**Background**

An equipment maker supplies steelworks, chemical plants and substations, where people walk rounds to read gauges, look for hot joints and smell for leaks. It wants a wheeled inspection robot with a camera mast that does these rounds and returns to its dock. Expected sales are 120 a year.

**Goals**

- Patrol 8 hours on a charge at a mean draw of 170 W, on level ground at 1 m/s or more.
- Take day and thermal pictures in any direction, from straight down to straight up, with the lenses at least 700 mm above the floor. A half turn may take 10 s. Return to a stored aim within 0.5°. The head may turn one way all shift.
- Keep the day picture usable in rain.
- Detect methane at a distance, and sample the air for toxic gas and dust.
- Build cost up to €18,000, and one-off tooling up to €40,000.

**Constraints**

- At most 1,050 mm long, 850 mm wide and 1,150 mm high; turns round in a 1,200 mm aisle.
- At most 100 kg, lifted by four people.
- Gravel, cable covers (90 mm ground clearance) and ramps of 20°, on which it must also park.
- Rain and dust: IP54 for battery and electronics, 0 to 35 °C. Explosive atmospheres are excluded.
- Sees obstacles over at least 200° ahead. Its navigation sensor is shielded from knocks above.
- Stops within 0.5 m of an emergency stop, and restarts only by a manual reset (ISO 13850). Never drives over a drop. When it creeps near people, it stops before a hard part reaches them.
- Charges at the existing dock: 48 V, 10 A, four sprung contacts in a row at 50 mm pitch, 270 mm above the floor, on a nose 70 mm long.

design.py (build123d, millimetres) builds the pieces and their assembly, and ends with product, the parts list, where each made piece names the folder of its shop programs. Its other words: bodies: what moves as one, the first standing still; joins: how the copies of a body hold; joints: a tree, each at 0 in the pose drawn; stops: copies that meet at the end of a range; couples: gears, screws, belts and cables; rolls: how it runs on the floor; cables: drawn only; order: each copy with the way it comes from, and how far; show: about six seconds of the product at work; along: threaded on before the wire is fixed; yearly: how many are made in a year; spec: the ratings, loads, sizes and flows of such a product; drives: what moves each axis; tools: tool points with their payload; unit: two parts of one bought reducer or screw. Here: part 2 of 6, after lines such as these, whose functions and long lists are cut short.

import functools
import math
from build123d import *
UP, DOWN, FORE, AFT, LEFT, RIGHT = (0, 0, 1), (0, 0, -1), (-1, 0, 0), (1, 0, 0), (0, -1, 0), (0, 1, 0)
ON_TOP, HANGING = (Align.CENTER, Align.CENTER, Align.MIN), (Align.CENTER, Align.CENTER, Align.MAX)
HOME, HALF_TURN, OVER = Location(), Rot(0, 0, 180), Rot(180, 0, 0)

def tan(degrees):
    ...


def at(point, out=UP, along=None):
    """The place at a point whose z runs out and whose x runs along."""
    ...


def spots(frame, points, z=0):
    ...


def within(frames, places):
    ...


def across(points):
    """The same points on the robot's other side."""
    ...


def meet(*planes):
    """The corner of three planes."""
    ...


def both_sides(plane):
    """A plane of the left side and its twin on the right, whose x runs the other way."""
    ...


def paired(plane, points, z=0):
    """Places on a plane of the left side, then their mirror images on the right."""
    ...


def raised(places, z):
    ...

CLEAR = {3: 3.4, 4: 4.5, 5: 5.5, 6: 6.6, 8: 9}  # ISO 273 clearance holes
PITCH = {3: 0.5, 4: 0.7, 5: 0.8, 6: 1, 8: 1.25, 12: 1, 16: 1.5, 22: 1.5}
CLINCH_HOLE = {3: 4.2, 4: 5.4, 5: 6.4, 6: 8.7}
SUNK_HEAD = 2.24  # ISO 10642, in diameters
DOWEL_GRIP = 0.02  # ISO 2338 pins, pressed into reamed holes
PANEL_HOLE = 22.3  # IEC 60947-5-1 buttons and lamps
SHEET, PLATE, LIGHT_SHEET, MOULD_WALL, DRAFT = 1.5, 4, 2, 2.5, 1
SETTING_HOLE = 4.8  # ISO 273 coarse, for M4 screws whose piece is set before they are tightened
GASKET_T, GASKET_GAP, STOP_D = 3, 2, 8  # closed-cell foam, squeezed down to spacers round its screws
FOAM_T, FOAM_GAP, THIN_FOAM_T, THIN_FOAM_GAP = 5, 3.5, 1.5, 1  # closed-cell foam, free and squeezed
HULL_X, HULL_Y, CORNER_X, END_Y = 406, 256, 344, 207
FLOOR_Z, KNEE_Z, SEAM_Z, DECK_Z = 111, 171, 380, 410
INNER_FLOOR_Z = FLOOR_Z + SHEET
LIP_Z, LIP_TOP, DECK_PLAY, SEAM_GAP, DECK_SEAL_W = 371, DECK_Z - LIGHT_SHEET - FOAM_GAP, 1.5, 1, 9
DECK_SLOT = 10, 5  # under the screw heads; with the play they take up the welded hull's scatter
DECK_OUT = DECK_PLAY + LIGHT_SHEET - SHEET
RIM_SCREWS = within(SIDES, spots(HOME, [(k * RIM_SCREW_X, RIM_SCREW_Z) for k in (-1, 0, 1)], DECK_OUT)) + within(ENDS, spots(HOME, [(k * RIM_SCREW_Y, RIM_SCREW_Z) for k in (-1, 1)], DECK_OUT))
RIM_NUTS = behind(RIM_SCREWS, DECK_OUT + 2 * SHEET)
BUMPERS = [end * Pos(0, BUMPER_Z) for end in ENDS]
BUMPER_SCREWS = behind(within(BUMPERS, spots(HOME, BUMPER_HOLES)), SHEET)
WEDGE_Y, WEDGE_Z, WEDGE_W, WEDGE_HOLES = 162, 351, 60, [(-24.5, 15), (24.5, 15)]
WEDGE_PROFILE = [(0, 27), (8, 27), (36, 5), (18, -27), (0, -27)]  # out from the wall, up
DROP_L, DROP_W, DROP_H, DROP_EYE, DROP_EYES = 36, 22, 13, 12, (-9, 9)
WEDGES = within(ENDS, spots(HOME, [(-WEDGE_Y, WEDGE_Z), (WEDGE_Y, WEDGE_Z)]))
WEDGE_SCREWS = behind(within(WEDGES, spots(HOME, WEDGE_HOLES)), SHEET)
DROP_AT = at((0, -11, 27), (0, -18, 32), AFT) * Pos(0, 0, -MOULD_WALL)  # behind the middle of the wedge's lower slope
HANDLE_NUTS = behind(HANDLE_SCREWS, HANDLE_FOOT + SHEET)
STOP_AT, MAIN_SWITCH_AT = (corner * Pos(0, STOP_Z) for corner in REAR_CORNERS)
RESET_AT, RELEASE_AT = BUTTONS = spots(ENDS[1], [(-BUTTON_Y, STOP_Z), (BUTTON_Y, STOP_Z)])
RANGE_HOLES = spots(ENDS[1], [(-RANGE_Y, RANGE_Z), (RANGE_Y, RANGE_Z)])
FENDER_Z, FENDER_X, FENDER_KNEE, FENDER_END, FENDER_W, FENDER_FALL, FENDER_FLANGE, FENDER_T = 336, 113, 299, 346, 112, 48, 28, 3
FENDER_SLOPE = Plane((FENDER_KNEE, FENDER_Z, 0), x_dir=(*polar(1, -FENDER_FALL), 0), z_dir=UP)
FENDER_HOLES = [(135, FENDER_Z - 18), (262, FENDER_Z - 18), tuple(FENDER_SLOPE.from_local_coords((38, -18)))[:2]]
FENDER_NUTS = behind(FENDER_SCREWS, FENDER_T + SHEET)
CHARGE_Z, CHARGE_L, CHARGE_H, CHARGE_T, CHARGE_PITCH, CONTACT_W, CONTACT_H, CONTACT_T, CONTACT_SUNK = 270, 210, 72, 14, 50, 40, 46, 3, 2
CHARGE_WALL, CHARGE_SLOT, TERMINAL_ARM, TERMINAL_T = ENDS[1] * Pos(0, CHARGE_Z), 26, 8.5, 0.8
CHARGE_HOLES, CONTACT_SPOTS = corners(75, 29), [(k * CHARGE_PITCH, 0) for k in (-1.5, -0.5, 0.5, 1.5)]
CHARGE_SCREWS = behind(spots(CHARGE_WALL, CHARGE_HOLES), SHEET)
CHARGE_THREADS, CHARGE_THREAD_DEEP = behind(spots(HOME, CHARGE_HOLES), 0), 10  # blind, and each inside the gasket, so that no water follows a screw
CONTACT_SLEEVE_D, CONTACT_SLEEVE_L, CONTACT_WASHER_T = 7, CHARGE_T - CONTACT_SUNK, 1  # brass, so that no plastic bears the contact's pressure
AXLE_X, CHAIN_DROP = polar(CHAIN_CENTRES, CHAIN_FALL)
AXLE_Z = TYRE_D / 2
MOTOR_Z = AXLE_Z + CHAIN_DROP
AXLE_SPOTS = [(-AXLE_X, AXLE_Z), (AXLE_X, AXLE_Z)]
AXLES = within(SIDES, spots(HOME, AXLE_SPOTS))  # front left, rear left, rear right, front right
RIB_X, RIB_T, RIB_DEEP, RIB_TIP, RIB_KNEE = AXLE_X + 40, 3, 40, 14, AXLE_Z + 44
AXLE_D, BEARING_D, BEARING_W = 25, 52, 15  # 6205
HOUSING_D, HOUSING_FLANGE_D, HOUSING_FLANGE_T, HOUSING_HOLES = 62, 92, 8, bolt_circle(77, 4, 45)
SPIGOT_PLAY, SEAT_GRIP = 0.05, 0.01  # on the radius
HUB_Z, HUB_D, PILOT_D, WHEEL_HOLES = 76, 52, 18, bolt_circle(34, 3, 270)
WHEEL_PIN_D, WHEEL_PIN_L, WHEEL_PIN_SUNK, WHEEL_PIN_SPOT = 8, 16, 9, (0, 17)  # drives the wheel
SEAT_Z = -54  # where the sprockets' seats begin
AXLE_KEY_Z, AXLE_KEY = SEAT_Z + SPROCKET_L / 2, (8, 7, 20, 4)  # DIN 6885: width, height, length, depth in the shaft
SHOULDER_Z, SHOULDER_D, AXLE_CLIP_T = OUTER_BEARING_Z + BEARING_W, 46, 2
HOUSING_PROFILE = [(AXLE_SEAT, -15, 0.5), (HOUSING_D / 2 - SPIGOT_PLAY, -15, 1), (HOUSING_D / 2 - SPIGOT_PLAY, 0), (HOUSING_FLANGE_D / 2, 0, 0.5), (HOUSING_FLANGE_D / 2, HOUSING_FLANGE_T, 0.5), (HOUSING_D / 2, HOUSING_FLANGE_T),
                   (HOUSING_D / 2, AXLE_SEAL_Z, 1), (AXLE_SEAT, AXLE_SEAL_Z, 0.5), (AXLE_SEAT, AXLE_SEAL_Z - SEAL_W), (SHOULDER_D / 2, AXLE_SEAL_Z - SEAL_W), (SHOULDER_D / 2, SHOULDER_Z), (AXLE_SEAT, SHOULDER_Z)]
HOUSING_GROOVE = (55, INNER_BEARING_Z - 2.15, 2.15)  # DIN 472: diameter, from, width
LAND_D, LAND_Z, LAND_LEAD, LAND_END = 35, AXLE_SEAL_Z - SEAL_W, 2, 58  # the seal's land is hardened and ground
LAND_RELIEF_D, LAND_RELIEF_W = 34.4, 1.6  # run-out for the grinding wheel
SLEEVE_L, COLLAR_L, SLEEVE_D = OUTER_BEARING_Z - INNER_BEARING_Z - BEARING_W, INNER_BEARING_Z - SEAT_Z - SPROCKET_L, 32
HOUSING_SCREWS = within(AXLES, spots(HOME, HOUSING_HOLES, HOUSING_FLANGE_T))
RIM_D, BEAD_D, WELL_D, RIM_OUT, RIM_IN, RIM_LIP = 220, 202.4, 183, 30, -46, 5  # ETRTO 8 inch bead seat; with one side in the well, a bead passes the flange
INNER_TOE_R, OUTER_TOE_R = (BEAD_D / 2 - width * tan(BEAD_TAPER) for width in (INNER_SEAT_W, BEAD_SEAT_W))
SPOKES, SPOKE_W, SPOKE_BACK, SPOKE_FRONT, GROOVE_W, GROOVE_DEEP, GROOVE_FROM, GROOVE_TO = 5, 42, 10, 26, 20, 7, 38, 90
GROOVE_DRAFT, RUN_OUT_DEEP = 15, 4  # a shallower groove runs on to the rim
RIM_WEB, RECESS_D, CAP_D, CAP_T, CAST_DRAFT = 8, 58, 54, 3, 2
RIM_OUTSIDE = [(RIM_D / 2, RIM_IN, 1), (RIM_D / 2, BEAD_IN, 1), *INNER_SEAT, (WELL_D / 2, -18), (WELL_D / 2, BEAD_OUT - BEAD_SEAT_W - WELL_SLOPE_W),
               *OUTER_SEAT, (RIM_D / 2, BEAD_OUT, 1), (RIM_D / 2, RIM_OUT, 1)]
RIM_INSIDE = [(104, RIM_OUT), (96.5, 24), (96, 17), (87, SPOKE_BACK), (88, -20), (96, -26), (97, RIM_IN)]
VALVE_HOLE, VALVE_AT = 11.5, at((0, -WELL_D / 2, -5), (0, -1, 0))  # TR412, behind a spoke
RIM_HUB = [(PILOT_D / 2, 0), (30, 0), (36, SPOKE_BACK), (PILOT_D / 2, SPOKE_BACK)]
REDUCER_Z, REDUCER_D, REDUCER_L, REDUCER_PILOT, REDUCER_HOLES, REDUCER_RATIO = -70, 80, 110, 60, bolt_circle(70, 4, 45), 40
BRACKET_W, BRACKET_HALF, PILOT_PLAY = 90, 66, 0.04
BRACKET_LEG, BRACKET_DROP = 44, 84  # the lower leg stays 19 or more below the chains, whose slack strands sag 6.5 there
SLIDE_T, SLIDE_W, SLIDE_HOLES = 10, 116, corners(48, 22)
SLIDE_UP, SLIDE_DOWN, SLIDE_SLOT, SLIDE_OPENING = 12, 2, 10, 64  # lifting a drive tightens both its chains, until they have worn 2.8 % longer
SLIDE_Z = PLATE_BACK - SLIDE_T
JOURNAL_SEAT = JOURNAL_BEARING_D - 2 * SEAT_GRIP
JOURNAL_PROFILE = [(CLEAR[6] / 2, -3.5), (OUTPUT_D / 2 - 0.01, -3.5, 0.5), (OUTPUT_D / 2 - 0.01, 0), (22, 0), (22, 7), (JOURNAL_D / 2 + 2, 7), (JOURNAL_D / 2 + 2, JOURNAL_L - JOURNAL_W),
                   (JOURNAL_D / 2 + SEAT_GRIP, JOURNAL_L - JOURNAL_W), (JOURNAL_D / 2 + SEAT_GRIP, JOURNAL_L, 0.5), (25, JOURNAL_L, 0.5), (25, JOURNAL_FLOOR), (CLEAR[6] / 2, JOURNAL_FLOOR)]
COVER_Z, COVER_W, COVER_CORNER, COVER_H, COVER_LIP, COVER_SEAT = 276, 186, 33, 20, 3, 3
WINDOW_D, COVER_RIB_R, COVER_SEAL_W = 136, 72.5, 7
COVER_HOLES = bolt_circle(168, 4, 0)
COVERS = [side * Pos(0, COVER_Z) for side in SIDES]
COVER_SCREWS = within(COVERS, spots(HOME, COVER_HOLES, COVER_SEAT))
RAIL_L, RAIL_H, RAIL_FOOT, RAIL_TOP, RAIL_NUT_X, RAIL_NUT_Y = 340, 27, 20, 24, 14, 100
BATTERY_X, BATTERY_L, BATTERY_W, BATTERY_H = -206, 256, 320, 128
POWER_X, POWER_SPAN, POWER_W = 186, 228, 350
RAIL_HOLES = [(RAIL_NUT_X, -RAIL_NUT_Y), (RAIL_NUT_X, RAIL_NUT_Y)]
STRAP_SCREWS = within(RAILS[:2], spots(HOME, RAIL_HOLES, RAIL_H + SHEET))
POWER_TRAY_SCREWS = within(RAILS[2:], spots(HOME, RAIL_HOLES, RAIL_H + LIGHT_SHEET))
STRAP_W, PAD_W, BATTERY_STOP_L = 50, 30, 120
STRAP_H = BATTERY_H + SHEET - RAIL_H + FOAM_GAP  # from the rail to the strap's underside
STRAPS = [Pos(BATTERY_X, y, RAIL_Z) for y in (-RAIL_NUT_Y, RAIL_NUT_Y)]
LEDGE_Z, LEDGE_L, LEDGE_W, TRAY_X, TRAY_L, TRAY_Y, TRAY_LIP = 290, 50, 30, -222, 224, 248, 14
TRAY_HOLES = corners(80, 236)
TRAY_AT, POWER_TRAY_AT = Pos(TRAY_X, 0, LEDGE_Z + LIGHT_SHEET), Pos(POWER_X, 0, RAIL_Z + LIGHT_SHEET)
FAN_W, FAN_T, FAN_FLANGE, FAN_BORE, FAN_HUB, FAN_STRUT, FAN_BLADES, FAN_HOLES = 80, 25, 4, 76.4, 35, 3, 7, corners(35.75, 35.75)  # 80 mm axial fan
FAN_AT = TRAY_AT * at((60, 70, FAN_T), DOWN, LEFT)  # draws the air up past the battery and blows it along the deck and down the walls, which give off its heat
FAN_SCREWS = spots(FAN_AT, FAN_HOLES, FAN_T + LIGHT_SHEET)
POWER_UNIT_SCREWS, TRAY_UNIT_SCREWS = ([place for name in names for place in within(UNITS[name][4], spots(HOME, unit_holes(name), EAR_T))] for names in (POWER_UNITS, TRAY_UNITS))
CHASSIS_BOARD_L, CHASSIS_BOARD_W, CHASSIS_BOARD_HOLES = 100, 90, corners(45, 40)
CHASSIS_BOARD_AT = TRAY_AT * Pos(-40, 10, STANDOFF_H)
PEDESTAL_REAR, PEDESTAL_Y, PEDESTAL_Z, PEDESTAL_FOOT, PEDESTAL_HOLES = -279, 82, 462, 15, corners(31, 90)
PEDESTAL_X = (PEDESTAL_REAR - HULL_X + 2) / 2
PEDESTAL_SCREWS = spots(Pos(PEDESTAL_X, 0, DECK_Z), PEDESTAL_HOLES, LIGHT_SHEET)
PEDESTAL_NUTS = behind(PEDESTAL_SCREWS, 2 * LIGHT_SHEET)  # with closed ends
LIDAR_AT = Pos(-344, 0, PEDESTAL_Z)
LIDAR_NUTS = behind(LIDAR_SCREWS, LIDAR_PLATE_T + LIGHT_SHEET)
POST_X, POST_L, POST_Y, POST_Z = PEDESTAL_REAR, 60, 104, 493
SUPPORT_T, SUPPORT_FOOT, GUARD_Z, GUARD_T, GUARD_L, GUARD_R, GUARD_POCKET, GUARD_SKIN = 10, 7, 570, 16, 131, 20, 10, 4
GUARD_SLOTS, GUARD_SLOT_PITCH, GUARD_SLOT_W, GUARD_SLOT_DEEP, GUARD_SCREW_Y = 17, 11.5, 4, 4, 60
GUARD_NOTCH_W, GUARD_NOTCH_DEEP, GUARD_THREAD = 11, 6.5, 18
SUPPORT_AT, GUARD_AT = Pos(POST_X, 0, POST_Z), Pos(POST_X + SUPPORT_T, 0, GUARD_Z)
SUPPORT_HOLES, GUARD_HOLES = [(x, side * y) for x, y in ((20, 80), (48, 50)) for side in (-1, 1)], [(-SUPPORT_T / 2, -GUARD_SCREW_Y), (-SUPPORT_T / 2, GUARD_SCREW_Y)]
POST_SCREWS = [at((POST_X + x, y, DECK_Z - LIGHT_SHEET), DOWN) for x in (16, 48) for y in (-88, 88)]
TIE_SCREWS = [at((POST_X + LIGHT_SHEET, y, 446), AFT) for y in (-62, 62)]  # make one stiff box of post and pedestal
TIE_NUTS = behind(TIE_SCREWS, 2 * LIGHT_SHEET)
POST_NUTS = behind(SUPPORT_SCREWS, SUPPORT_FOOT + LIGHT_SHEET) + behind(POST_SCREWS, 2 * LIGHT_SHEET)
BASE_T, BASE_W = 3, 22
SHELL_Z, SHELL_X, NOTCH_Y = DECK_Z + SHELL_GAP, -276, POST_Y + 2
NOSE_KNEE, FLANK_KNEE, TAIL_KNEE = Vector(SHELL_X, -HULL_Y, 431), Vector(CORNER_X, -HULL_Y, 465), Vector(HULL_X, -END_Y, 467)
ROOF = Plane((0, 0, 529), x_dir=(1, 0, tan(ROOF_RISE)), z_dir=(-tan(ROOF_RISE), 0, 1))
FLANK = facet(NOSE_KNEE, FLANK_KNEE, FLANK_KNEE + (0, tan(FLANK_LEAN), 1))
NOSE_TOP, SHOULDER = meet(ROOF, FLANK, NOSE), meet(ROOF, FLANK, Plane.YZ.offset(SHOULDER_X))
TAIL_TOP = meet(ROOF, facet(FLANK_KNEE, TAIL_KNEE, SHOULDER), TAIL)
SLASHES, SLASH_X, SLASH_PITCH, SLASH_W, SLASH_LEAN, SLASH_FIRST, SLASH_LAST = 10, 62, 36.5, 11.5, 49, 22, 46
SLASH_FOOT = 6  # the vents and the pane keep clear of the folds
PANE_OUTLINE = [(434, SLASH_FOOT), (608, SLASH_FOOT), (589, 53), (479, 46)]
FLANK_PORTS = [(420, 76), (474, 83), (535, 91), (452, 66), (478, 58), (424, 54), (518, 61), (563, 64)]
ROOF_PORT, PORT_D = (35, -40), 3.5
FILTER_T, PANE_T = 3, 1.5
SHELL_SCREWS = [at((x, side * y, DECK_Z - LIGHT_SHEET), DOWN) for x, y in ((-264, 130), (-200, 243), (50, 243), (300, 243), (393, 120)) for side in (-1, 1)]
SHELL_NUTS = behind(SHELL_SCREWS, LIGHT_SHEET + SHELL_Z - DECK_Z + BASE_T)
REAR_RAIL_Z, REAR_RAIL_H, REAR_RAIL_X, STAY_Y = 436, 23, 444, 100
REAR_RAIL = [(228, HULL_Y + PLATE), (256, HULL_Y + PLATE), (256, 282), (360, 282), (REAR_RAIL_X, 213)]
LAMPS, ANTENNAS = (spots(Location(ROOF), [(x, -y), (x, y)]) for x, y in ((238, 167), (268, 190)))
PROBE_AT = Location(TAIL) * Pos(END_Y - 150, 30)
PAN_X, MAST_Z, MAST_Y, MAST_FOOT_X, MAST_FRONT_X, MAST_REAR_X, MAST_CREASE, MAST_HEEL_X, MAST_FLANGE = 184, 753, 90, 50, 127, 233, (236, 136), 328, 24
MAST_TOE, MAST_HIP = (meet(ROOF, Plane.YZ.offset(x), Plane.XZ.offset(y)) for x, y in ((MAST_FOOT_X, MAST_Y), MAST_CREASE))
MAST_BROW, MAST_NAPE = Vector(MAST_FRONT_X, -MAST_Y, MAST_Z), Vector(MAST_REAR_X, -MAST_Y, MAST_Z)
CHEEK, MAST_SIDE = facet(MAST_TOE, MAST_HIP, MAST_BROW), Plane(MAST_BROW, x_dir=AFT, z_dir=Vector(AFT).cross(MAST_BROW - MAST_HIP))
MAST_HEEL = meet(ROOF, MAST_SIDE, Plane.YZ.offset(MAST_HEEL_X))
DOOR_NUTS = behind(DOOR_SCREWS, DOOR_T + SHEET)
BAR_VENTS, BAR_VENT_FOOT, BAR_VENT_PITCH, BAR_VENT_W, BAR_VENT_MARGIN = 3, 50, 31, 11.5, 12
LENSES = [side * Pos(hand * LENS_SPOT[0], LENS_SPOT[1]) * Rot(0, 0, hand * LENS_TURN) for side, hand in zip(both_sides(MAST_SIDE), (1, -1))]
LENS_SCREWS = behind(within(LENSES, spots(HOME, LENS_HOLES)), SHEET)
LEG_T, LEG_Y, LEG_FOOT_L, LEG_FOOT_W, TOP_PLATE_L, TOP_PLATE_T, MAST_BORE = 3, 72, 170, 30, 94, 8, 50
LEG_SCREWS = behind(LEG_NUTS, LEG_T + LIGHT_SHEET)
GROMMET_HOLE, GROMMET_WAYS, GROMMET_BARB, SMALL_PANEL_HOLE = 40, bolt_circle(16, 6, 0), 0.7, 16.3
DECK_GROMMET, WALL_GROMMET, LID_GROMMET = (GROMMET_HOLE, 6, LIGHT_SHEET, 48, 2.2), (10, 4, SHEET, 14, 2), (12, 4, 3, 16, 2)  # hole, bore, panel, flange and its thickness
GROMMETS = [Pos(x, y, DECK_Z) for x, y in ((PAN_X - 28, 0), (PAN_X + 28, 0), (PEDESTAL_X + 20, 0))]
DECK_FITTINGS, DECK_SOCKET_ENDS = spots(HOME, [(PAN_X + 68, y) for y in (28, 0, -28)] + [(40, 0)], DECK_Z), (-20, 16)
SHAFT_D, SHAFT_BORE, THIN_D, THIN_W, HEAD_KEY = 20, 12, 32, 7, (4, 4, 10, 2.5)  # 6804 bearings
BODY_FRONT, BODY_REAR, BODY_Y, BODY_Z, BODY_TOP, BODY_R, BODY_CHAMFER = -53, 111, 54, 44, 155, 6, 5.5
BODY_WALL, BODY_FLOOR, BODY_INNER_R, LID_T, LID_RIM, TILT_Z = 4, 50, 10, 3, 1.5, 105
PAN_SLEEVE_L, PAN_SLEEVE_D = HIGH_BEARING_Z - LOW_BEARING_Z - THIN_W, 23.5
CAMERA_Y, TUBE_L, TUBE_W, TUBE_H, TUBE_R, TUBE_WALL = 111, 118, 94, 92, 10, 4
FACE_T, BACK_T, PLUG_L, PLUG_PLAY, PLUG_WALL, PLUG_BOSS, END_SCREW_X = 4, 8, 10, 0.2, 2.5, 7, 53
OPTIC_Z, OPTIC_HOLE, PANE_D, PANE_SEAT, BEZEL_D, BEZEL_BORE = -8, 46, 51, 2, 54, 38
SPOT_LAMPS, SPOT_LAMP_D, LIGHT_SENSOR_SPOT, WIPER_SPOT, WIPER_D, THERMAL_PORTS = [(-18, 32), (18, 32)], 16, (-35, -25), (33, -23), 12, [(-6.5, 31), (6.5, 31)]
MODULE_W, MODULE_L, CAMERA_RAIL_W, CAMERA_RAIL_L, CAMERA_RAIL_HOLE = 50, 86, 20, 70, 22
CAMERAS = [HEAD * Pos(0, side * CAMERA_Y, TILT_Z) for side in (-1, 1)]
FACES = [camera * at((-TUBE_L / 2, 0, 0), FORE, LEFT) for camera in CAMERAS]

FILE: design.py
SET_SCREW_AT = at((-15, 0, 16), FORE)
TUBE_TOP_HOLES = [at((x, 0, TUBE_H / 2)) for x in (-END_SCREW_X, END_SCREW_X)]
TUBE_LOW_HOLES = [at((x, 0, -TUBE_H / 2), DOWN) for x in (-END_SCREW_X, END_SCREW_X)]
TUBE_RAIL_HOLES = [at((x, 0, -TUBE_H / 2), DOWN) for x in (-CAMERA_RAIL_HOLE, CAMERA_RAIL_HOLE)]
WIPER_AT, WIPER_L, WIPER_SWEEP = FACES[0] * Pos(*WIPER_SPOT, FACE_T), 54, 95
MODULES = raised(CAMERAS, OPTIC_Z)
MODULE_HOLES = [at((x, 0, -MODULE_W / 2), DOWN) for x in (-CAMERA_RAIL_HOLE, CAMERA_RAIL_HOLE)]

HOOD_FRONT, HOOD_RIDGE, HOOD_REAR, HOOD_Y, HOOD_H, HOOD_REAR_H, HOOD_SCREW_X, HOOD_SCREW_Z, HOOD_SLOT_L = -43, 9, 125, 47.5, 101, 33, (-31, 18), 8, 12
HOOD_AT = Pos(0, 0, BODY_TOP + LID_T)
DETECTOR_D, DETECTOR_Z, DETECTOR_FRONT, DETECTOR_L = 45, 53, -59, 100
BAND_FRONT, BAND_L, BAND_D, BAND_LUG_Y, BAND_LUG_H = -39, 24, 48, 28, 8  # the clamp band round its barrel
CRADLE_FRONT, CRADLE_REAR, CRADLE_BASE, CRADLE_Y, CRADLE_TOP, CRADLE_BORE = -41, 26, 13, 22, 33, (12, 0)
CRADLE_CHEEK, CRADLE_WEB, CRADLE_RECESS_R = 4, -27, 5  # a recess in its front leaves two cheeks
CRADLE_HOLES, DETECTOR_HOLES = [(-8, -34), (-8, 34)], [(-20, 0), (-2, 0)]
HOOD_SCREWS = [HOOD_AT * at((x, side * HOOD_Y, HOOD_SCREW_Z), (0, side, 0)) for side in (-1, 1) for x in HOOD_SCREW_X]


# ================================================================ features that many pieces share
def outline(points, plane=Plane.XY, radius=0):
    """A sketch through the points, with rounded corners if a radius is given."""
    with BuildSketch(plane) as sketch:
        Polygon(*points, align=None)
        if radius:
            fillet(sketch.vertices(), radius)
    return sketch.sketch


def chamfered(profile):
    """The profile's corners, with those that name a chamfer cut off."""
    points = []
    for before, corner, after in zip(profile[-1:] + profile, profile, profile[1:] + profile[:1]):
        here = Vector(*corner[:2])
        points += [here + (Vector(*p[:2]) - here).normalized() * corner[2] for p in (before, after)] if len(corner) > 2 else [here]
    return [(p.X, p.Y) for p in points]


def turned(profile, mode=Mode.ADD):
    revolve(outline(chamfered(profile), Plane.XZ), Axis.Z, mode=mode)


def rod(diameter, low, high, mode=Mode.ADD):
    with Locations((0, 0, low)):
        Cylinder(diameter / 2, high - low, align=ON_TOP, mode=mode)


def block(x, y, z, mode=Mode.ADD):
    """A box between the given pairs of limits."""
    with Locations((min(x), min(y), min(z))):
        Box(abs(x[1] - x[0]), abs(y[1] - y[0]), abs(z[1] - z[0]), align=Align.MIN, mode=mode)


def holes(places, diameter, depth=12, above=0):
    with Locations(*places):
        rod(diameter, -depth, above, Mode.SUBTRACT)


def sunk(places, thread, depth):
    """Clearance holes, countersunk for ISO 10642 heads."""
    holes(places, CLEAR[thread], depth)
    with Locations(*places):
        Cone(CLEAR[thread] / 2, SUNK_HEAD * thread / 2, (SUNK_HEAD * thread - CLEAR[thread]) / 2, align=HANGING, mode=Mode.SUBTRACT)


def tapped(places, thread, depth):
    """Blind threads, with the tap drill two pitches deeper."""
    holes(places, thread, depth)
    holes(places, round(thread - PITCH[thread] + 0.01, 1), depth + 2 * PITCH[thread])


def reamed(places, pin_d, depth):
    """Holes that grip a dowel pin, with the point of their drill."""
    holes(places, pin_d - DOWEL_GRIP, depth)
    cone(places, -depth - 0.3 * pin_d, -depth, 0, pin_d - DOWEL_GRIP, Mode.SUBTRACT)


def keyway(shaft_d, key, z):
    """A closed keyway in a shaft along z, open toward +x."""
    width, _, length, depth = key
    with BuildSketch(Plane.YZ.offset(shaft_d / 2 - depth)) as slot:
        with Locations((0, z)):
            SlotOverall(length, width, rotation=90)
    extrude(slot.sketch, depth + 1, mode=Mode.SUBTRACT)


def hub_keyway(shaft_d, key, low, high):
    width, height, _, depth = key
    block((0, shaft_d / 2 - depth + height + 0.3), (-width / 2, width / 2), (low, high), Mode.SUBTRACT)


def key_place(shaft_d, key, z):
    return at((shaft_d / 2 - key[3], 0, z), AFT, UP)


def groove(outer, inner, start, width):
    turned([(inner / 2, start), (outer / 2, start), (outer / 2, start + width), (inner / 2, start + width)], Mode.SUBTRACT)


def sides_of(panel):
    return list(zip(panel, panel[1:] + panel[:1]))


def normal_of(panel):
    return sum((a.cross(b) for a, b in sides_of(panel)), Vector()).normalized()


def shared_side(side, panel):
    """The side of the panel that lies along the given one, if there is one."""
    a, b = side
    way = (b - a).normalized()
    for c, d in sides_of(panel):
        low, high = sorted(((c - a).dot(way), (d - a).dot(way)))
        if max((p - a).cross(way).length for p in (c, d)) < 1e-4 and min(high, (b - a).length) - max(low, 0) > 1:
            return c, d


def folded(panels, folds, out, t, radius=None, beside=(), stands_on=None):
    """Bent sheet. panels: the outer faces, drawn to sharp corners; out: the first one's outer side; folds: (parent, child) pairs.
    Other edges that meet, here or on the panels beside, are set back into open corners for a weld, and so are those that stand on a plane."""
    radius, panels, beside = radius or t, [[Vector(p) for p in panel] for panel in panels], [[Vector(p) for p in panel] for panel in beside]
    if normal_of(panels[0]).dot(Vector(out)) < 0:
        panels[0].reverse()
    for parent, child in folds:
        (a, b), (c, d) = next((side, twin) for side in sides_of(panels[parent]) if (twin := shared_side(side, panels[child])))
        if (b - a).dot(d - c) > 0:
            panels[child].reverse()
    flats, bends = [], {}
    for k, panel in enumerate(panels):
        normal, lines = normal_of(panel), []
        for i, (a, b) in enumerate(sides_of(panel)):
            inward, back = normal.cross(b - a).normalized(), 0
            if stands_on and max(abs(stands_on.to_local_coords(p).Z) for p in (a, b)) < 1e-4:
                back = max(t * normal.dot(stands_on.z_dir) / inward.dot(stands_on.z_dir), 0)
            for j, other in enumerate(panels + beside):
                if j != k and (twin := shared_side((a, b), other)):
                    onward = normal_of(other).cross(twin[1] - twin[0]).normalized()
                    angle, convex = onward.get_angle(-inward), onward.dot(normal) < 0
                    if (k, j) in folds or (j, k) in folds:
                        back, bends[k, j] = (radius + t * convex) * tan(angle / 2), (i, angle, convex)
                    else:
                        back = t * tan(angle / 2) + 0.2 * (j < len(panels))
            lines.append(Plane(a + inward * back, z_dir=inward))
        flats.append([meet(Plane(panel[0], z_dir=normal), lines[i - 1], lines[i]) for i in range(len(panel))])
    with BuildPart() as sheet:
        solids = [Solid.extrude(Face(Wire.make_polygon(flat)), normal_of(flat) * -t) for flat in flats]
        for parent, child in folds:
            i, angle, convex = bends[parent, child]
            (a, b), (c, d) = sides_of(flats[parent])[i], sides_of(flats[child])[bends[child, parent][0]]
            way, normal = (b - a).normalized(), normal_of(flats[parent])
            start, end = a + way * max((d - a).dot(way), 0), a + way * min((c - a).dot(way), (b - a).length)
            axis = Axis(a - normal * (radius + t), way) if convex else Axis(a + normal * radius, -way)
            solids.append(Solid.revolve(Face(Wire.make_polygon([start, end, end - normal * t, start - normal * t])), angle, axis))
        add(solids[0].fuse(*solids[1:], tol=1e-4) if folds else solids)
    return sheet.part


def strip(profile, half_width):
    """The panels of a section in XZ that runs along y, and the folds between them."""
    panels = [[(x0, -half_width, z0), (x1, -half_width, z1), (x1, half_width, z1), (x0, half_width, z0)] for (x0, z0), (x1, z1) in zip(profile, profile[1:])]
    return panels, [(k, k + 1) for k in range(len(panels) - 1)]


def wall(a, b, low, high):
    """An upright panel between two points of the plan."""
    return [(*a[:2], low), (*b[:2], low), (*b[:2], high), (*a[:2], high)]


def plan(inset=0):
    """The hull's eight corners, from the front of the left side round by the rear."""
    slope = Vector(HULL_X - CORNER_X, HULL_Y - END_Y).normalized()
    x, y = HULL_X - inset, HULL_Y - inset
    corner_x, end_y = CORNER_X - inset * (1 - slope.X) / slope.Y, END_Y - inset * (1 - slope.Y) / slope.X
    half = [(-corner_x, -y), (corner_x, -y), (x, -end_y), (x, end_y)]
    return half + [(-a, -b) for a, b in half]


def seen_from(frame, places):
    return [frame.inverse() * place for place in places]


# ================================================================ hull
def tub_panels():
    floor = [(x, y, FLOOR_Z) for x, y in ((-CORNER_X, -HULL_Y), (CORNER_X, -HULL_Y), (CORNER_X, HULL_Y), (-CORNER_X, HULL_Y))]
    slopes = [[(s * CORNER_X, -HULL_Y, FLOOR_Z), (s * HULL_X, -END_Y, KNEE_Z), (s * HULL_X, END_Y, KNEE_Z), (s * CORNER_X, HULL_Y, FLOOR_Z)] for s in (-1, 1)]
    return [floor, *slopes, *(wall((s * HULL_X, -END_Y), (s * HULL_X, END_Y), KNEE_Z, SEAM_Z) for s in (-1, 1))]


def side_panels(side):
    y, end_y = side * HULL_Y, side * END_Y
    return [wall((-CORNER_X, y), (CORNER_X, y), FLOOR_Z, SEAM_Z), *([(s * CORNER_X, y, FLOOR_Z), (s * HULL_X, end_y, KNEE_Z), (s * HULL_X, end_y, SEAM_Z), (s * CORNER_X, y, SEAM_Z)] for s in (-1, 1))]


def make_tub():
    with BuildPart() as tub:
        add(folded(tub_panels(), [(0, 1), (0, 2), (1, 3), (2, 4)], DOWN, SHEET, beside=side_panels(-1) + side_panels(1)))
        holes(BUMPER_SCREWS, CLEAR[5])
        holes(WEDGE_SCREWS + CHARGE_SCREWS, CLEAR[4])
        holes(BUMPERS + WEDGES, WALL_GROMMET[0])  # cable ways
        holes(BUTTONS + RANGE_HOLES, PANEL_HOLE)
        with BuildSketch(Plane(CHARGE_WALL)):
            SlotCenterToCenter(3 * CHARGE_PITCH, CHARGE_SLOT)  # the charging terminals pass here
        extrude(amount=-SHEET, mode=Mode.SUBTRACT)
    return tub.part


def make_left_wall():
    with BuildPart() as side:
        add(folded(side_panels(-1), [(0, 1), (0, 2)], LEFT, SHEET, beside=tub_panels()))
        holes(AXLES[:2], HOUSING_D + 2)
        holes(HOUSING_SCREWS[:8], 8)
        holes(COVERS[:1], WINDOW_D)
        holes(COVER_SCREWS[:4], 6)
        holes(FENDER_NUTS[:6], CLINCH_HOLE[4])
        holes(HANDLE_NUTS, CLINCH_HOLE[5])
        holes([STOP_AT], PANEL_HOLE)
    return side.part


def make_right_wall():
    with BuildPart() as side:
        add(mirror(make_left_wall(), Plane.XZ, mode=Mode.PRIVATE))
    return side.part


def lip_panels():
    return [wall(a, b, LIP_Z, LIP_TOP) for a, b in sides_of(plan(SHEET))]


def make_side_lip():
    """Stands inside the wall's top edge, takes the deck's screws and bears on its seal."""
    side, rear_corner, rear, *_, front, front_corner = lip_panels()
    with BuildPart() as lip:
        add(folded([side, rear_corner, front_corner], [(0, 1), (0, 2)], LEFT, SHEET, beside=[rear, front]))
        holes(RIM_NUTS[:3], CLINCH_HOLE[4])
    return lip.part


def make_end_lip():
    *_, right_corner, front, left_corner = lip_panels()
    with BuildPart() as lip:
        add(folded([front], [], FORE, SHEET, beside=[right_corner, left_corner]))
        holes(RIM_NUTS[6:8], CLINCH_HOLE[4])
    return lip.part


def make_wall_rib():
    """Takes a wheel's moment from the drive plate to the floor and the deck."""
    top, on_plate, on_lip = LIP_TOP - 5, SHEET + PLATE, 2 * SHEET
    with BuildPart() as rib:
        extrude(outline([(on_plate, INNER_FLOOR_Z), (RIB_DEEP, INNER_FLOOR_Z), (RIB_DEEP, RIB_KNEE), (RIB_TIP, top), (on_lip, top), (on_lip, LIP_Z - 1), (SHEET, LIP_Z - 1), (SHEET, RIB_KNEE), (on_plate, RIB_KNEE)]), RIB_T)
    return rib.part


def make_drive_plate():
    """Ties both axle seats together and carries the drive, which slides up it."""
    low = INNER_FLOOR_Z + 2
    half = [(AXLE_X + 44, low), (AXLE_X + 44, AXLE_Z + 42), (AXLE_X - 20, AXLE_Z + 50), (94, COVER_Z - 20), (94, COVER_Z + 20), (30, COVER_Z + 94)]
    with BuildPart() as plate:
        extrude(outline(half + [(-x, y) for x, y in half[::-1]], radius=6), PLATE)
        extrude(outline([(-66, low + 22), (66, low + 22), (66, 180), (-66, 180)], radius=8), PLATE, mode=Mode.SUBTRACT)
        for side in (-1, 1):
            extrude(outline([(side * x, y) for x, y in ((84, low + 22), (136, low + 22), (136, 172), (84, 200))][::side], radius=8), PLATE, mode=Mode.SUBTRACT)
        with BuildSketch():
            with Locations((0, MOTOR_Z + (SLIDE_UP - SLIDE_DOWN) / 2)):
                SlotCenterToCenter(SLIDE_UP + SLIDE_DOWN, SLIDE_OPENING, rotation=90)  # a lever in here lifts the drive
                with Locations(*SLIDE_HOLES):
                    SlotCenterToCenter(SLIDE_UP + SLIDE_DOWN, SLIDE_SLOT, rotation=90)  # wide, so that the drive finds its place between the two chains
        extrude(amount=PLATE, mode=Mode.SUBTRACT)
        holes(spots(HOME, AXLE_SPOTS, PLATE), HOUSING_D)
        holes(within(spots(HOME, AXLE_SPOTS, PLATE), spots(HOME, HOUSING_HOLES)), CLINCH_HOLE[6])
        holes(spots(Pos(0, COVER_Z), COVER_HOLES, PLATE), 4)
    return plate.part


def make_reducer_bracket():
    """A bridge over the chains, which pass on both sides of its narrow lower leg."""
    half, leg, high = BRACKET_W / 2, BRACKET_LEG / 2, SLIDE_Z - REDUCER_Z
    web = [(leg, -BRACKET_DROP), (leg, 14 - BRACKET_DROP), (half, -20), (half, BRACKET_HALF)]
    with BuildPart() as bracket:
        add(folded([web + [(-x, y) for x, y in web[::-1]], *(wall((-x, y), (x, y), 0, high) for x, y in (web[0], web[-1]))], [(0, 1), (0, 2)], DOWN, PLATE))
        holes([Pos(0, 0, PLATE)], REDUCER_PILOT + PILOT_PLAY)
        holes(spots(HOME, REDUCER_HOLES, PLATE), CLEAR[6])
    return bracket.part


def make_slide_plate():
    """Closes the reducer's bracket to a cage and holds the output's outer bearing."""
    half = [(BRACKET_LEG / 2 + 6, -BRACKET_DROP - 5), (SLIDE_W / 2, -32), (SLIDE_W / 2, 32), (BRACKET_W / 2 + 6, BRACKET_HALF + 5)]
    with BuildPart() as plate:
        extrude(outline(half + [(-x, y) for x, y in half[::-1]], radius=4), SLIDE_T)
        holes([Pos(0, 0, SLIDE_T)], JOURNAL_SEAT)
        holes(spots(HOME, SLIDE_HOLES, SLIDE_T), 8)
    return plate.part


def make_floor_rail():
    """Stiffens the floor and carries the battery or the power tray."""
    with BuildPart() as rail:
        add(folded(*strip([(-RAIL_FOOT, SHEET), (0, SHEET), (0, RAIL_H), (RAIL_TOP, RAIL_H)], RAIL_L / 2), UP, SHEET))
        holes(spots(HOME, RAIL_HOLES, RAIL_H), CLINCH_HOLE[5], SHEET)
    return rail.part


def make_battery_stop():
    with BuildPart() as stop:
        add(folded(*strip([(0, RAIL_H), (0, 0), (RAIL_FOOT, 0)], BATTERY_STOP_L / 2), FORE, SHEET))
    return stop.part


def make_tray_ledge():
    y, half = SHEET - HULL_Y, LEDGE_L / 2
    with BuildPart() as ledge:
        add(folded([[(-half, y, 0), (half, y, 0), (half, y + LEDGE_W, 0), (-half, y + LEDGE_W, 0)], wall((-half, y), (half, y), -20, 0)], [(0, 1)], UP, SHEET))
        holes([Pos(0, TRAY_HOLES[0][1])], CLINCH_HOLE[5])
    return ledge.part


def tray(length, half_width, lip):
    """A sheet with its two long edges turned."""
    return folded(*strip([(-length / 2, lip), (-length / 2, 0), (length / 2, 0), (length / 2, lip)], half_width), FORE if lip < 0 else AFT, LIGHT_SHEET)


def make_power_tray():
    with BuildPart() as sheet:
        add(tray(POWER_SPAN + 2 * RAIL_TOP + 12, POWER_W / 2, -TRAY_LIP))
        holes(seen_from(POWER_TRAY_AT, POWER_TRAY_SCREWS), CLEAR[5])
        holes(seen_from(POWER_TRAY_AT, POWER_UNIT_SCREWS), CLINCH_HOLE[4])
    return sheet.part


def make_electronics_tray():
    with BuildPart() as sheet:
        add(tray(TRAY_L, TRAY_Y, -TRAY_LIP))
        holes(spots(HOME, TRAY_HOLES), CLEAR[5])
        with BuildSketch():
            with Locations(*[(-RIB_X - RIB_T / 2 - TRAY_X, side * TRAY_Y) for side in (-1, 1)]):
                SlotOverall(48, RIB_T + 5, rotation=90)  # the wall ribs pass here
        extrude(amount=-LIGHT_SHEET, mode=Mode.SUBTRACT)
        holes(seen_from(TRAY_AT, TRAY_UNIT_SCREWS), CLINCH_HOLE[4])
        holes(spots(TRAY_AT.inverse() * CHASSIS_BOARD_AT, CHASSIS_BOARD_HOLES), CLINCH_HOLE[3])
        holes(seen_from(TRAY_AT, FAN_SCREWS), CLEAR[4])
        holes(seen_from(TRAY_AT, raised([FAN_AT], FAN_T + LIGHT_SHEET)), FAN_BORE)
    return sheet.part


def make_battery_strap():
    half, top = BATTERY_L / 2 + 2 * SHEET + 1, STRAP_H + SHEET
    with BuildPart() as strap:
        add(folded(*strip([(-half - RAIL_TOP, SHEET), (-half, SHEET), (-half, top), (half, top), (half, SHEET), (half + RAIL_TOP, SHEET)], STRAP_W / 2), UP, SHEET))
        holes(seen_from(STRAPS[0], STRAP_SCREWS), CLEAR[5])
    return strap.part


def make_battery_pad():
    with BuildPart() as pad:
        Box(PAD_W, STRAP_W, FOAM_T, align=ON_TOP)
    return pad.part


def make_fender():
    """Lies on the wall's outer face; the wheel is toward +x."""
    top = [(FENDER_X, 0), (FENDER_KNEE, 0), (FENDER_KNEE, FENDER_W), (FENDER_X + 67, FENDER_W), (FENDER_X, 42)]
    run = (FENDER_END - FENDER_KNEE) / math.cos(math.radians(FENDER_FALL))
    slope = [(0, 0, 0), (run, 0, 0), (run, 0, 76), (40, 0, FENDER_W), (0, 0, FENDER_W)]
    top_flange = [(FENDER_X, FENDER_Z), (FENDER_KNEE - 14, FENDER_Z), (FENDER_KNEE - 14, FENDER_Z - FENDER_FLANGE), (FENDER_X, FENDER_Z - FENDER_FLANGE)]
    slope_flange = [(14, 0), (run - 12, 0), (run - 12, -FENDER_FLANGE), (14, -FENDER_FLANGE)]
    with BuildPart() as fender:
        add(folded([[(x, FENDER_Z, z) for x, z in top], top_flange, *([FENDER_SLOPE.from_local_coords(p) for p in panel] for panel in (slope, slope_flange))], [(0, 1), (0, 2), (2, 3)], RIGHT, FENDER_T, FENDER_T + 1))
        holes(spots(HOME, FENDER_HOLES, FENDER_T), CLEAR[4])
    return fender.part


def make_mirrored_fender():
    with BuildPart() as fender:
        add(mirror(make_fender(), Plane.YZ, mode=Mode.PRIVATE))
    return fender.part


def octagon(inset, z):
    with BuildSketch(Plane.XY.offset(z)) as sketch:
        Rectangle(COVER_W - 2 * inset, COVER_W - 2 * inset)
        chamfer(sketch.vertices(), COVER_CORNER - inset * (2 - math.sqrt(2)))
    return sketch.sketch


def cone(places, low, high, bottom_d, top_d, mode=Mode.ADD):
    with Locations(*raised(places, low)):
        Cone(bottom_d / 2, top_d / 2, high - low, align=ON_TOP, mode=mode)


def cover_skin():
    with BuildPart() as skin:
        loft([octagon(0, 0), octagon(COVER_LIP * tan(2 * DRAFT), COVER_LIP), octagon(COVER_H - COVER_LIP, COVER_H)], ruled=True)
        cone(spots(HOME, COVER_HOLES), COVER_SEAT, COVER_H, 10, 10.6, Mode.SUBTRACT)
    return skin.part


def make_side_cover():
    inside = COVER_H - MOULD_WALL
    with BuildPart() as hollow:
        loft([octagon(MOULD_WALL, 0), octagon(MOULD_WALL + 0.1, 2), octagon(inside + 0.6, inside)], ruled=True)
        cone(spots(HOME, COVER_HOLES), 0, COVER_H, 14.4, 15.2, Mode.SUBTRACT)
        tip, root = 0.5, 0.8  # half widths of the rib that presses the seal
        turned([(COVER_RIB_R - tip, FOAM_GAP), (COVER_RIB_R + tip, FOAM_GAP), (COVER_RIB_R + root, inside), (COVER_RIB_R - root, inside)], Mode.SUBTRACT)
    with BuildPart() as cover:
        add(cover_skin())
        add(hollow.part, mode=Mode.SUBTRACT)
        holes(spots(HOME, COVER_HOLES, COVER_SEAT), CLEAR[4], COVER_SEAT)
    return cover.part


def make_cover_seal():
    with BuildPart() as seal:
        rod(2 * COVER_RIB_R + COVER_SEAL_W, 0, FOAM_T)
        rod(2 * COVER_RIB_R - COVER_SEAL_W, 0, FOAM_T, Mode.SUBTRACT)
    return seal.part


def shelled(skin, hollow, bosses):
    """A moulding whose bosses are cored up to its wall, for thread-forming screws."""
    places, high = spots(HOME, bosses), skin.bounding_box().max.Z
    with BuildPart() as core:
        add(hollow)
        cone(places, 0, high, 6.6, 6.6 + 2 * high * tan(DRAFT), Mode.SUBTRACT)
    with BuildPart() as pins:
        cone(places, 0, high, 2.8, 2.8 - high * tan(1.2 * DRAFT))
        add(hollow, mode=Mode.INTERSECT)
    with BuildPart() as shell:
        add(skin)
        add([core.part, pins.part], mode=Mode.SUBTRACT)
    return shell.part

def wedge_skin(inset=0):
    with BuildPart() as skin:
        with BuildSketch(Plane.YZ):
            Polygon(*[(up, out or -2 * MOULD_WALL) for out, up in WEDGE_PROFILE], align=None)
            offset(amount=-inset, kind=Kind.INTERSECTION)
        extrude(amount=WEDGE_W, both=True)
        with BuildSketch():
            Rectangle(WEDGE_W - 2 * inset, 2 * (WEDGE_PROFILE[0][1] - inset))
        extrude(amount=40, taper=DRAFT, mode=Mode.INTERSECT)
        fillet([edge for edge in skin.edges() if edge.center().Z > 1], 3.5 - inset)
    return skin.part


def make_wedge_hood():
    with BuildPart() as hood:
        add(shelled(wedge_skin(), wedge_skin(MOULD_WALL), WEDGE_HOLES))
        with BuildSketch():
            with Locations(*[(x, DROP_AT.position.Y) for x in DROP_EYES]):
                RectangleRounded(DROP_EYE + 1, DROP_W - 6, 2)  # the drop sensor's two windows
        extrude(amount=40, taper=DRAFT, mode=Mode.SUBTRACT)
    return hood.part


def make_charging_block():
    with BuildPart() as body:
        with BuildSketch():
            RectangleRounded(CHARGE_L, CHARGE_H, 6)
        extrude(amount=CHARGE_T)
        with BuildSketch(Plane.XY.offset(CHARGE_T)):
            with Locations(*CONTACT_SPOTS):
                RectangleRounded(CONTACT_W + 0.4, CONTACT_H + 0.4, 5.2)
        extrude(amount=-CONTACT_SUNK, mode=Mode.SUBTRACT)
        holes(spots(HOME, CONTACT_SPOTS, CHARGE_T), CONTACT_SLEEVE_D + 0.2, CHARGE_T)
        tapped(CHARGE_THREADS, 4, CHARGE_THREAD_DEEP)
    return body.part


def make_charging_gasket():
    with BuildPart() as gasket:
        with BuildSketch():
            RectangleRounded(CHARGE_L, CHARGE_H, 6)
            SlotCenterToCenter(3 * CHARGE_PITCH, CHARGE_SLOT, mode=Mode.SUBTRACT)
        extrude(amount=GASKET_T)
        holes(spots(HOME, CHARGE_HOLES, GASKET_T), STOP_D)
    return gasket.part


def make_charging_plate():
    with BuildPart() as plate:
        with BuildSketch():
            RectangleRounded(CONTACT_W, CONTACT_H, 5)
        extrude(amount=CONTACT_T)
        sunk([Pos(0, 0, CONTACT_T)], 4, CONTACT_T)
    return plate.part


# ================================================================ axles and wheels
def make_axle_housing():
    diameter, start, width = HOUSING_GROOVE
    with BuildPart() as housing:
        turned(HOUSING_PROFILE)
        groove(diameter, BEARING_D - 1, start, width)
        holes(spots(HOME, HOUSING_HOLES, HOUSING_FLANGE_T), CLEAR[6])
    return housing.part


def axle_profile(stock=0):
    """stock: what is left on the seal's land for grinding."""
    step, land, pilot = LAND_D / 2 - LAND_LEAD, LAND_D / 2 + stock, PILOT_D / 2 - SPIGOT_PLAY
    return [(0, SEAT_Z + 0.5), (AXLE_D / 2, SEAT_Z + 0.5, 1), (AXLE_D / 2, SHOULDER_Z), (step, SHOULDER_Z), (step, LAND_Z - LAND_LEAD), (land, LAND_Z + stock), (land, LAND_END),
            (HUB_D / 2, LAND_END, 0.5), (HUB_D / 2, HUB_Z, 0.5), (pilot, HUB_Z), (pilot, HUB_Z + 6, 1), (0, HUB_Z + 6)]


def make_axle():
    with BuildPart() as axle:
        turned(axle_profile())
        groove(LAND_D + 1, LAND_RELIEF_D, LAND_END - LAND_RELIEF_W, LAND_RELIEF_W)
        keyway(AXLE_D, AXLE_KEY, AXLE_KEY_Z)
        tapped(spots(HOME, WHEEL_HOLES, HUB_Z), 8, 11)
        reamed([Pos(*WHEEL_PIN_SPOT, HUB_Z)], WHEEL_PIN_D, WHEEL_PIN_SUNK)
        tapped([at((0, 0, axle_profile()[0][1]), DOWN)], 8, 16)
    return axle.part


def sleeve_profile(bore, diameter, length):
    return [(bore / 2, 0, 0.3), (diameter / 2, 0, 0.3), (diameter / 2, length, 0.3), (bore / 2, length, 0.3)]


def make_sleeve(bore, diameter, length):
    with BuildPart() as sleeve:
        turned(sleeve_profile(bore, diameter, length))
    return sleeve.part


BEARING_SLEEVE, SPROCKET_COLLAR, PAN_SLEEVE = (AXLE_D + 0.2, SLEEVE_D, SLEEVE_L), (AXLE_D + 0.2, SLEEVE_D, COLLAR_L), (SHAFT_D + 0.2, PAN_SLEEVE_D, PAN_SLEEVE_L)


def make_bearing_sleeve():
    return make_sleeve(*BEARING_SLEEVE)


def make_sprocket_collar():
    return make_sleeve(*SPROCKET_COLLAR)


@functools.cache
def spokes():
    """The five grooved spokes as cast, one of them pointing down."""
    with BuildPart() as star:
        with BuildSketch(Plane.XY.offset(SPOKE_BACK)) as arms:
            with PolarLocations(0, SPOKES, -90):
                Rectangle(RIM_D / 2, SPOKE_W, align=(Align.MIN, Align.CENTER))
            fillet(arms.vertices().filter_by(lambda v: math.hypot(v.X, v.Y) < SPOKE_W), 7)
        extrude(amount=SPOKE_FRONT - SPOKE_BACK, taper=2 * CAST_DRAFT)
        turned([(0, SPOKE_BACK), (WELL_D / 2 + 1, SPOKE_BACK), (OUTER_TOE_R, 17), (OUTER_TOE_R, SPOKE_FRONT), (0, SPOKE_FRONT)], Mode.INTERSECT)
        with BuildSketch(Plane.XY.offset(SPOKE_FRONT)):
            with PolarLocations((GROOVE_FROM + GROOVE_TO) / 2, SPOKES, -90):
                RectangleRounded(GROOVE_TO - GROOVE_FROM, GROOVE_W, 7)
        extrude(amount=-GROOVE_DEEP, taper=GROOVE_DRAFT, mode=Mode.SUBTRACT)
        fillet(star.edges().filter_by(lambda edge: abs(edge.center().Z - SPOKE_FRONT + GROOVE_DEEP) < 0.01), 3)
        with BuildSketch(Plane.XY.offset(SPOKE_FRONT)):
            with PolarLocations(GROOVE_TO, SPOKES, -90):
                Rectangle(2 * (RIM_D / 2 - GROOVE_TO), GROOVE_W)
        extrude(amount=-RUN_OUT_DEEP, taper=GROOVE_DRAFT, mode=Mode.SUBTRACT)
    return star.part


def make_rim():
    with BuildPart() as rim:
        add(spokes())
        turned(RIM_OUTSIDE + RIM_INSIDE)
        turned(RIM_HUB)
        rod(RECESS_D, RIM_WEB, RIM_OUT, Mode.SUBTRACT)
        holes(spots(HOME, WHEEL_HOLES, RIM_WEB), CLEAR[8])
        holes([Pos(*WHEEL_PIN_SPOT, RIM_WEB)], WHEEL_PIN_D + 0.2)
        holes([VALVE_AT], VALVE_HOLE, 6)
    return rim.part


def make_hub_cap():
    with BuildPart() as cap:
        rod(CAP_D, 0, CAP_T)
        holes(spots(HOME, WHEEL_HOLES, CAP_T), CLEAR[8])
    return cap.part


def make_output_journal():
    """Centred in the double sprocket's bore, and clamps it to the reducer's shoulder."""
    with BuildPart() as journal:
        turned(JOURNAL_PROFILE)
    return journal.part


# ================================================================ deck, lidar mount, shell and mast
def make_deck():
    rim = plan(-DECK_OUT)
    with BuildPart() as deck:
        add(folded([[(x, y, DECK_Z) for x, y in rim], *(wall(a, b, SEAM_Z + SEAM_GAP, DECK_Z) for a, b in sides_of(rim))], [(0, k + 1) for k in range(len(rim))], UP, LIGHT_SHEET))
        for place in RIM_SCREWS:
            with BuildSketch(Plane(place)):
                SlotOverall(*DECK_SLOT)
            extrude(amount=-LIGHT_SHEET, mode=Mode.SUBTRACT)
        holes(SHELL_SCREWS, SETTING_HOLE, LIGHT_SHEET)
        holes(PEDESTAL_NUTS, CLINCH_HOLE[3], LIGHT_SHEET)
        holes(LEG_SCREWS + POST_SCREWS, 6)
        holes(DECK_FITTINGS, SMALL_PANEL_HOLE)
        holes(GROMMETS, GROMMET_HOLE)
    return deck.part


def make_deck_seal():
    edge = SHEET - DECK_PLAY + 0.5
    with BuildPart() as seal:
        extrude(outline(plan(edge)), FOAM_T)
        extrude(outline(plan(edge + DECK_SEAL_W)), FOAM_T, mode=Mode.SUBTRACT)
    return seal.part


def make_lidar_pedestal():
    half = PEDESTAL_REAR - PEDESTAL_X
    rim = [(PEDESTAL_X + x, y) for x, y in ((-half, -PEDESTAL_Y), (half, -PEDESTAL_Y), (half, PEDESTAL_Y), (-half, PEDESTAL_Y))]
    foot_z, foot_half = DECK_Z + LIGHT_SHEET, half - LIGHT_SHEET - 0.2
    walls = [wall(a, b, low, PEDESTAL_Z) for (a, b), low in zip(sides_of(rim), 2 * (foot_z, DECK_Z))]
    feet = [[(PEDESTAL_X + x, side * (PEDESTAL_Y + y), foot_z) for x, y in ((-foot_half, 0), (foot_half, 0), (foot_half, PEDESTAL_FOOT), (-foot_half, PEDESTAL_FOOT))] for side in (-1, 1)]
    with BuildPart() as pedestal:
        add(folded([[(x, y, PEDESTAL_Z) for x, y in rim], *walls, *feet], [(0, k + 1) for k in range(4)] + [(1, 5), (3, 6)], UP, LIGHT_SHEET))
        holes(PEDESTAL_SCREWS, CLEAR[3], LIGHT_SHEET)
        holes(LIDAR_NUTS, CLINCH_HOLE[4])
        holes(TIE_NUTS, CLINCH_HOLE[5])
        holes([LIDAR_AT], 24)  # the lidar's plug passes here
    return pedestal.part


def make_guard_post():
    """The welds that close its corners and carry the shelf are not drawn"""
    rear = POST_X + POST_L
    shelves = [[(POST_X, -POST_Y, z), (rear, -POST_Y, z), (rear, POST_Y, z), (POST_X, POST_Y, z)] for z in (POST_Z, DECK_Z)]
    cheeks = [wall((POST_X, y), (rear, y), DECK_Z, POST_Z) for y in (-POST_Y, POST_Y)]
    with BuildPart() as post:
        add(folded([wall((POST_X, -POST_Y), (POST_X, POST_Y), DECK_Z, POST_Z), *shelves, *cheeks], [(0, k + 1) for k in range(4)], FORE, LIGHT_SHEET))
        holes(POST_NUTS, CLINCH_HOLE[5])
        holes(TIE_SCREWS, 6)
    return post.part


SUPPORT_SECTION = [(0, 0), (POST_L, 0), (POST_L, SUPPORT_FOOT), (SUPPORT_T, SUPPORT_FOOT), (SUPPORT_T, GUARD_Z - POST_Z), (0, GUARD_Z - POST_Z)]


def make_guard_support():
    with BuildPart() as support:
        extrude(outline(SUPPORT_SECTION, Plane.XZ), POST_Y, both=True)
        holes(spots(HOME, SUPPORT_HOLES, SUPPORT_FOOT), CLEAR[5])
        tapped(spots(SUPPORT_AT.inverse() * GUARD_AT, GUARD_HOLES), 6, GUARD_THREAD)
    return support.part


def make_guard_plate():
    with BuildPart() as guard:
        with BuildSketch() as sketch:
            Rectangle(GUARD_L, 2 * POST_Y, align=(Align.MAX, Align.CENTER))
            fillet(sketch.vertices().group_by(Axis.X)[0], GUARD_R)
        extrude(amount=GUARD_T)
        with BuildSketch():
            with Locations((-SUPPORT_T - 2, 0)):
                RectangleRounded(GUARD_L - SUPPORT_T - 2 - GUARD_POCKET, 2 * (POST_Y - GUARD_POCKET), GUARD_R, align=(Align.MAX, Align.CENTER))
        extrude(amount=GUARD_T - GUARD_SKIN, mode=Mode.SUBTRACT)
        with BuildSketch(Plane.XY.offset(GUARD_T)):
            with Locations((-GUARD_L - 1, 0)):
                with GridLocations(0, GUARD_SLOT_PITCH, 1, GUARD_SLOTS):
                    SlotOverall(2 * GUARD_SLOT_DEEP + 2, GUARD_SLOT_W)
        extrude(amount=3 - GUARD_T, mode=Mode.SUBTRACT)
        with BuildSketch(Plane.XY.offset(GUARD_T)):
            with Locations(*[(0, y) for _, y in GUARD_HOLES]):
                SlotCenterToCenter(SUPPORT_T, GUARD_NOTCH_W)
        extrude(amount=-GUARD_NOTCH_DEEP, mode=Mode.SUBTRACT)
        holes(spots(HOME, GUARD_HOLES, GUARD_T), CLEAR[6], GUARD_T)
    return guard.part


def slashes():
    """The ten slanted vents of a flank, which grow toward the rear."""
    lean, shapes = tan(SLASH_LEAN), []
    for k in range(SLASHES):
        x, top = SLASH_X + k * SLASH_PITCH, SLASH_FIRST + (SLASH_LAST - SLASH_FIRST) * k / (SLASHES - 1)
        shapes.append([(x + SLASH_FOOT * lean, SLASH_FOOT), (x + SLASH_W + SLASH_FOOT * lean, SLASH_FOOT), (x + SLASH_W + top * lean, top), (x + top * lean, top)])
    return shapes


def pierce_both_sides(plane, shapes):
    for side, hand in zip(both_sides(plane), (1, -1)):
        extrude(Sketch() + [outline([(hand * x, y) for x, y in shape], Plane(side)) for shape in shapes], 2 * SHEET, both=True, mode=Mode.SUBTRACT)


def make_shell():
    low = lambda p: Vector(p.X, p.Y, SHELL_Z)
    band = lambda a, b: [a, b, low(b), low(a)]
    inner_knee, inner_top = Vector(NOSE_KNEE.X, -NOTCH_Y, NOSE_KNEE.Z), Vector(NOSE_TOP.X, -NOTCH_Y, NOSE_TOP.Z)
    left = [[NOSE_KNEE, FLANK_KNEE, SHOULDER, NOSE_TOP], band(NOSE_KNEE, FLANK_KNEE), [FLANK_KNEE, TAIL_KNEE, TAIL_TOP, SHOULDER], band(FLANK_KNEE, TAIL_KNEE), [NOSE_KNEE, NOSE_TOP, inner_top, inner_knee], band(NOSE_KNEE, inner_knee)]
    roof = [NOSE_TOP, SHOULDER, TAIL_TOP, *across([TAIL_TOP, SHOULDER, NOSE_TOP])]
    panels = [roof, *left, *map(across, left), [TAIL_KNEE, *across([TAIL_KNEE, TAIL_TOP]), TAIL_TOP], band(TAIL_KNEE, *across([TAIL_KNEE]))]
    with BuildPart() as shell:
        add(folded(panels, [fold for k in range(1, len(panels), 2) for fold in ((0, k), (k, k + 1))], UP, SHEET))
        pierce_both_sides(FLANK, slashes() + [PANE_OUTLINE])
        holes(paired(FLANK, FLANK_PORTS) + spots(Location(ROOF), [ROOF_PORT]), PORT_D)
        with BuildSketch(ROOF):
            with Locations((PAN_X + 4, 0)):
                RectangleRounded(200, 2 * LEG_Y + 16, 12)  # the mast frame passes here
        extrude(amount=-SHEET, mode=Mode.SUBTRACT)
        holes(LAMPS, PANEL_HOLE)
        holes(ANTENNAS, 6.5)
        holes([PROBE_AT], SMALL_PANEL_HOLE)
    return shell.part


def shell_rim(outer, inner):
    """An open frame along the shell's lower edge."""
    edge = lambda inset: [(SHELL_X + inset, -NOTCH_Y), (SHELL_X + inset, inset - HULL_Y), *plan(inset)[1:5], (SHELL_X + inset, HULL_Y - inset), (SHELL_X + inset, NOTCH_Y)]
    return edge(outer) + edge(inner)[::-1]


def make_shell_base():
    with BuildPart() as base:
        extrude(outline(shell_rim(SHEET + 0.1, BASE_W), radius=2), BASE_T)
        holes(seen_from(Pos(0, 0, SHELL_Z), SHELL_NUTS), CLINCH_HOLE[4])
    return base.part


def make_rear_rail():
    """A flat bar round the tail, with a foot on each side of the shell."""
    line = [(x, -y) for x, y in REAR_RAIL] + REAR_RAIL[::-1]
    panels = [wall(a, b, REAR_RAIL_Z - REAR_RAIL_H, REAR_RAIL_Z) for a, b in zip(line, line[1:])]
    with BuildPart() as rail:
        add(folded(panels, [(k, k + 1) for k in range(len(panels) - 1)], LEFT, PLATE, PLATE + 1))
    return rail.part


def make_rail_stay():
    with BuildPart() as stay:
        Box(REAR_RAIL_X - PLATE - HULL_X, REAR_RAIL_H, PLATE, align=Align.MIN)
    return stay.part


def make_flank_filter():
    """Open-cell foam behind the slanted vents and the ports."""
    with BuildPart() as mat:
        extrude(outline([(56, 3), (420, 3), (470, 51), (572, 57), (548, 100), (410, 86), (400, 52), (80, 28)]), FILTER_T)
    return mat.part


def make_flank_pane():
    """Black polycarbonate behind the large opening; a 4G antenna is stuck on its back."""
    with BuildPart() as pane:
        extrude(outline([(424, 2.5), (613, 2.5), (591, 56.5), (474, 50)]), PANE_T)
    return pane.part


def cheek_vents():
    brow, hip, shapes = CHEEK.to_local_coords(MAST_BROW), CHEEK.to_local_coords(MAST_HIP), []
    front, rear = lambda v: (brow.X * v / brow.Y + BAR_VENT_MARGIN, v), lambda v: (hip.X + (brow.X - hip.X) * v / brow.Y - BAR_VENT_MARGIN, v)
    for k in range(BAR_VENTS):
        low = BAR_VENT_FOOT + k * BAR_VENT_PITCH
        shapes.append([front(low), rear(low), rear(low + BAR_VENT_W), front(low + BAR_VENT_W)])
    return shapes


def make_cheek_filter():
    (a, b, _, _), (_, _, c, d) = cheek_vents()[0], cheek_vents()[-1]
    with BuildPart() as mat:
        extrude(outline([(a[0] - 8, a[1] - 6), (b[0] + 7, b[1] - 6), (c[0] + 2, c[1] + 6), (d[0] - 2, d[1] + 6)]), FILTER_T)
    return mat.part


MAST_TOP = [MAST_BROW, MAST_NAPE, *across([MAST_NAPE, MAST_BROW])]
MAST_CHEEK, MAST_WALL = [MAST_TOE, MAST_HIP, MAST_BROW], [MAST_BROW, MAST_HIP, MAST_HEEL, MAST_NAPE]


def make_left_mast_side():
    """Welded on at the cheek's crease, as the whole mast would not leave the brake; its rear flange takes the door."""
    high, low = (MAST_NAPE + (MAST_HEEL - MAST_NAPE) * share for share in (0.06, 0.95))
    with BuildPart() as side:
        add(folded([MAST_WALL, [high, low, low + (0, MAST_FLANGE, 0), high + (0, MAST_FLANGE, 0)]], [(0, 1)], LEFT, SHEET, beside=[MAST_TOP, MAST_CHEEK], stands_on=ROOF))
        holes(DOOR_NUTS, CLINCH_HOLE[4], SHEET)
        holes(LENS_SCREWS, CLEAR[4], SHEET)
        holes(LENSES, 8, SHEET)
    return side.part


def make_right_mast_side():
    with BuildPart() as side:
        add(mirror(make_left_mast_side(), Plane.XZ, mode=Mode.PRIVATE))
    return side.part
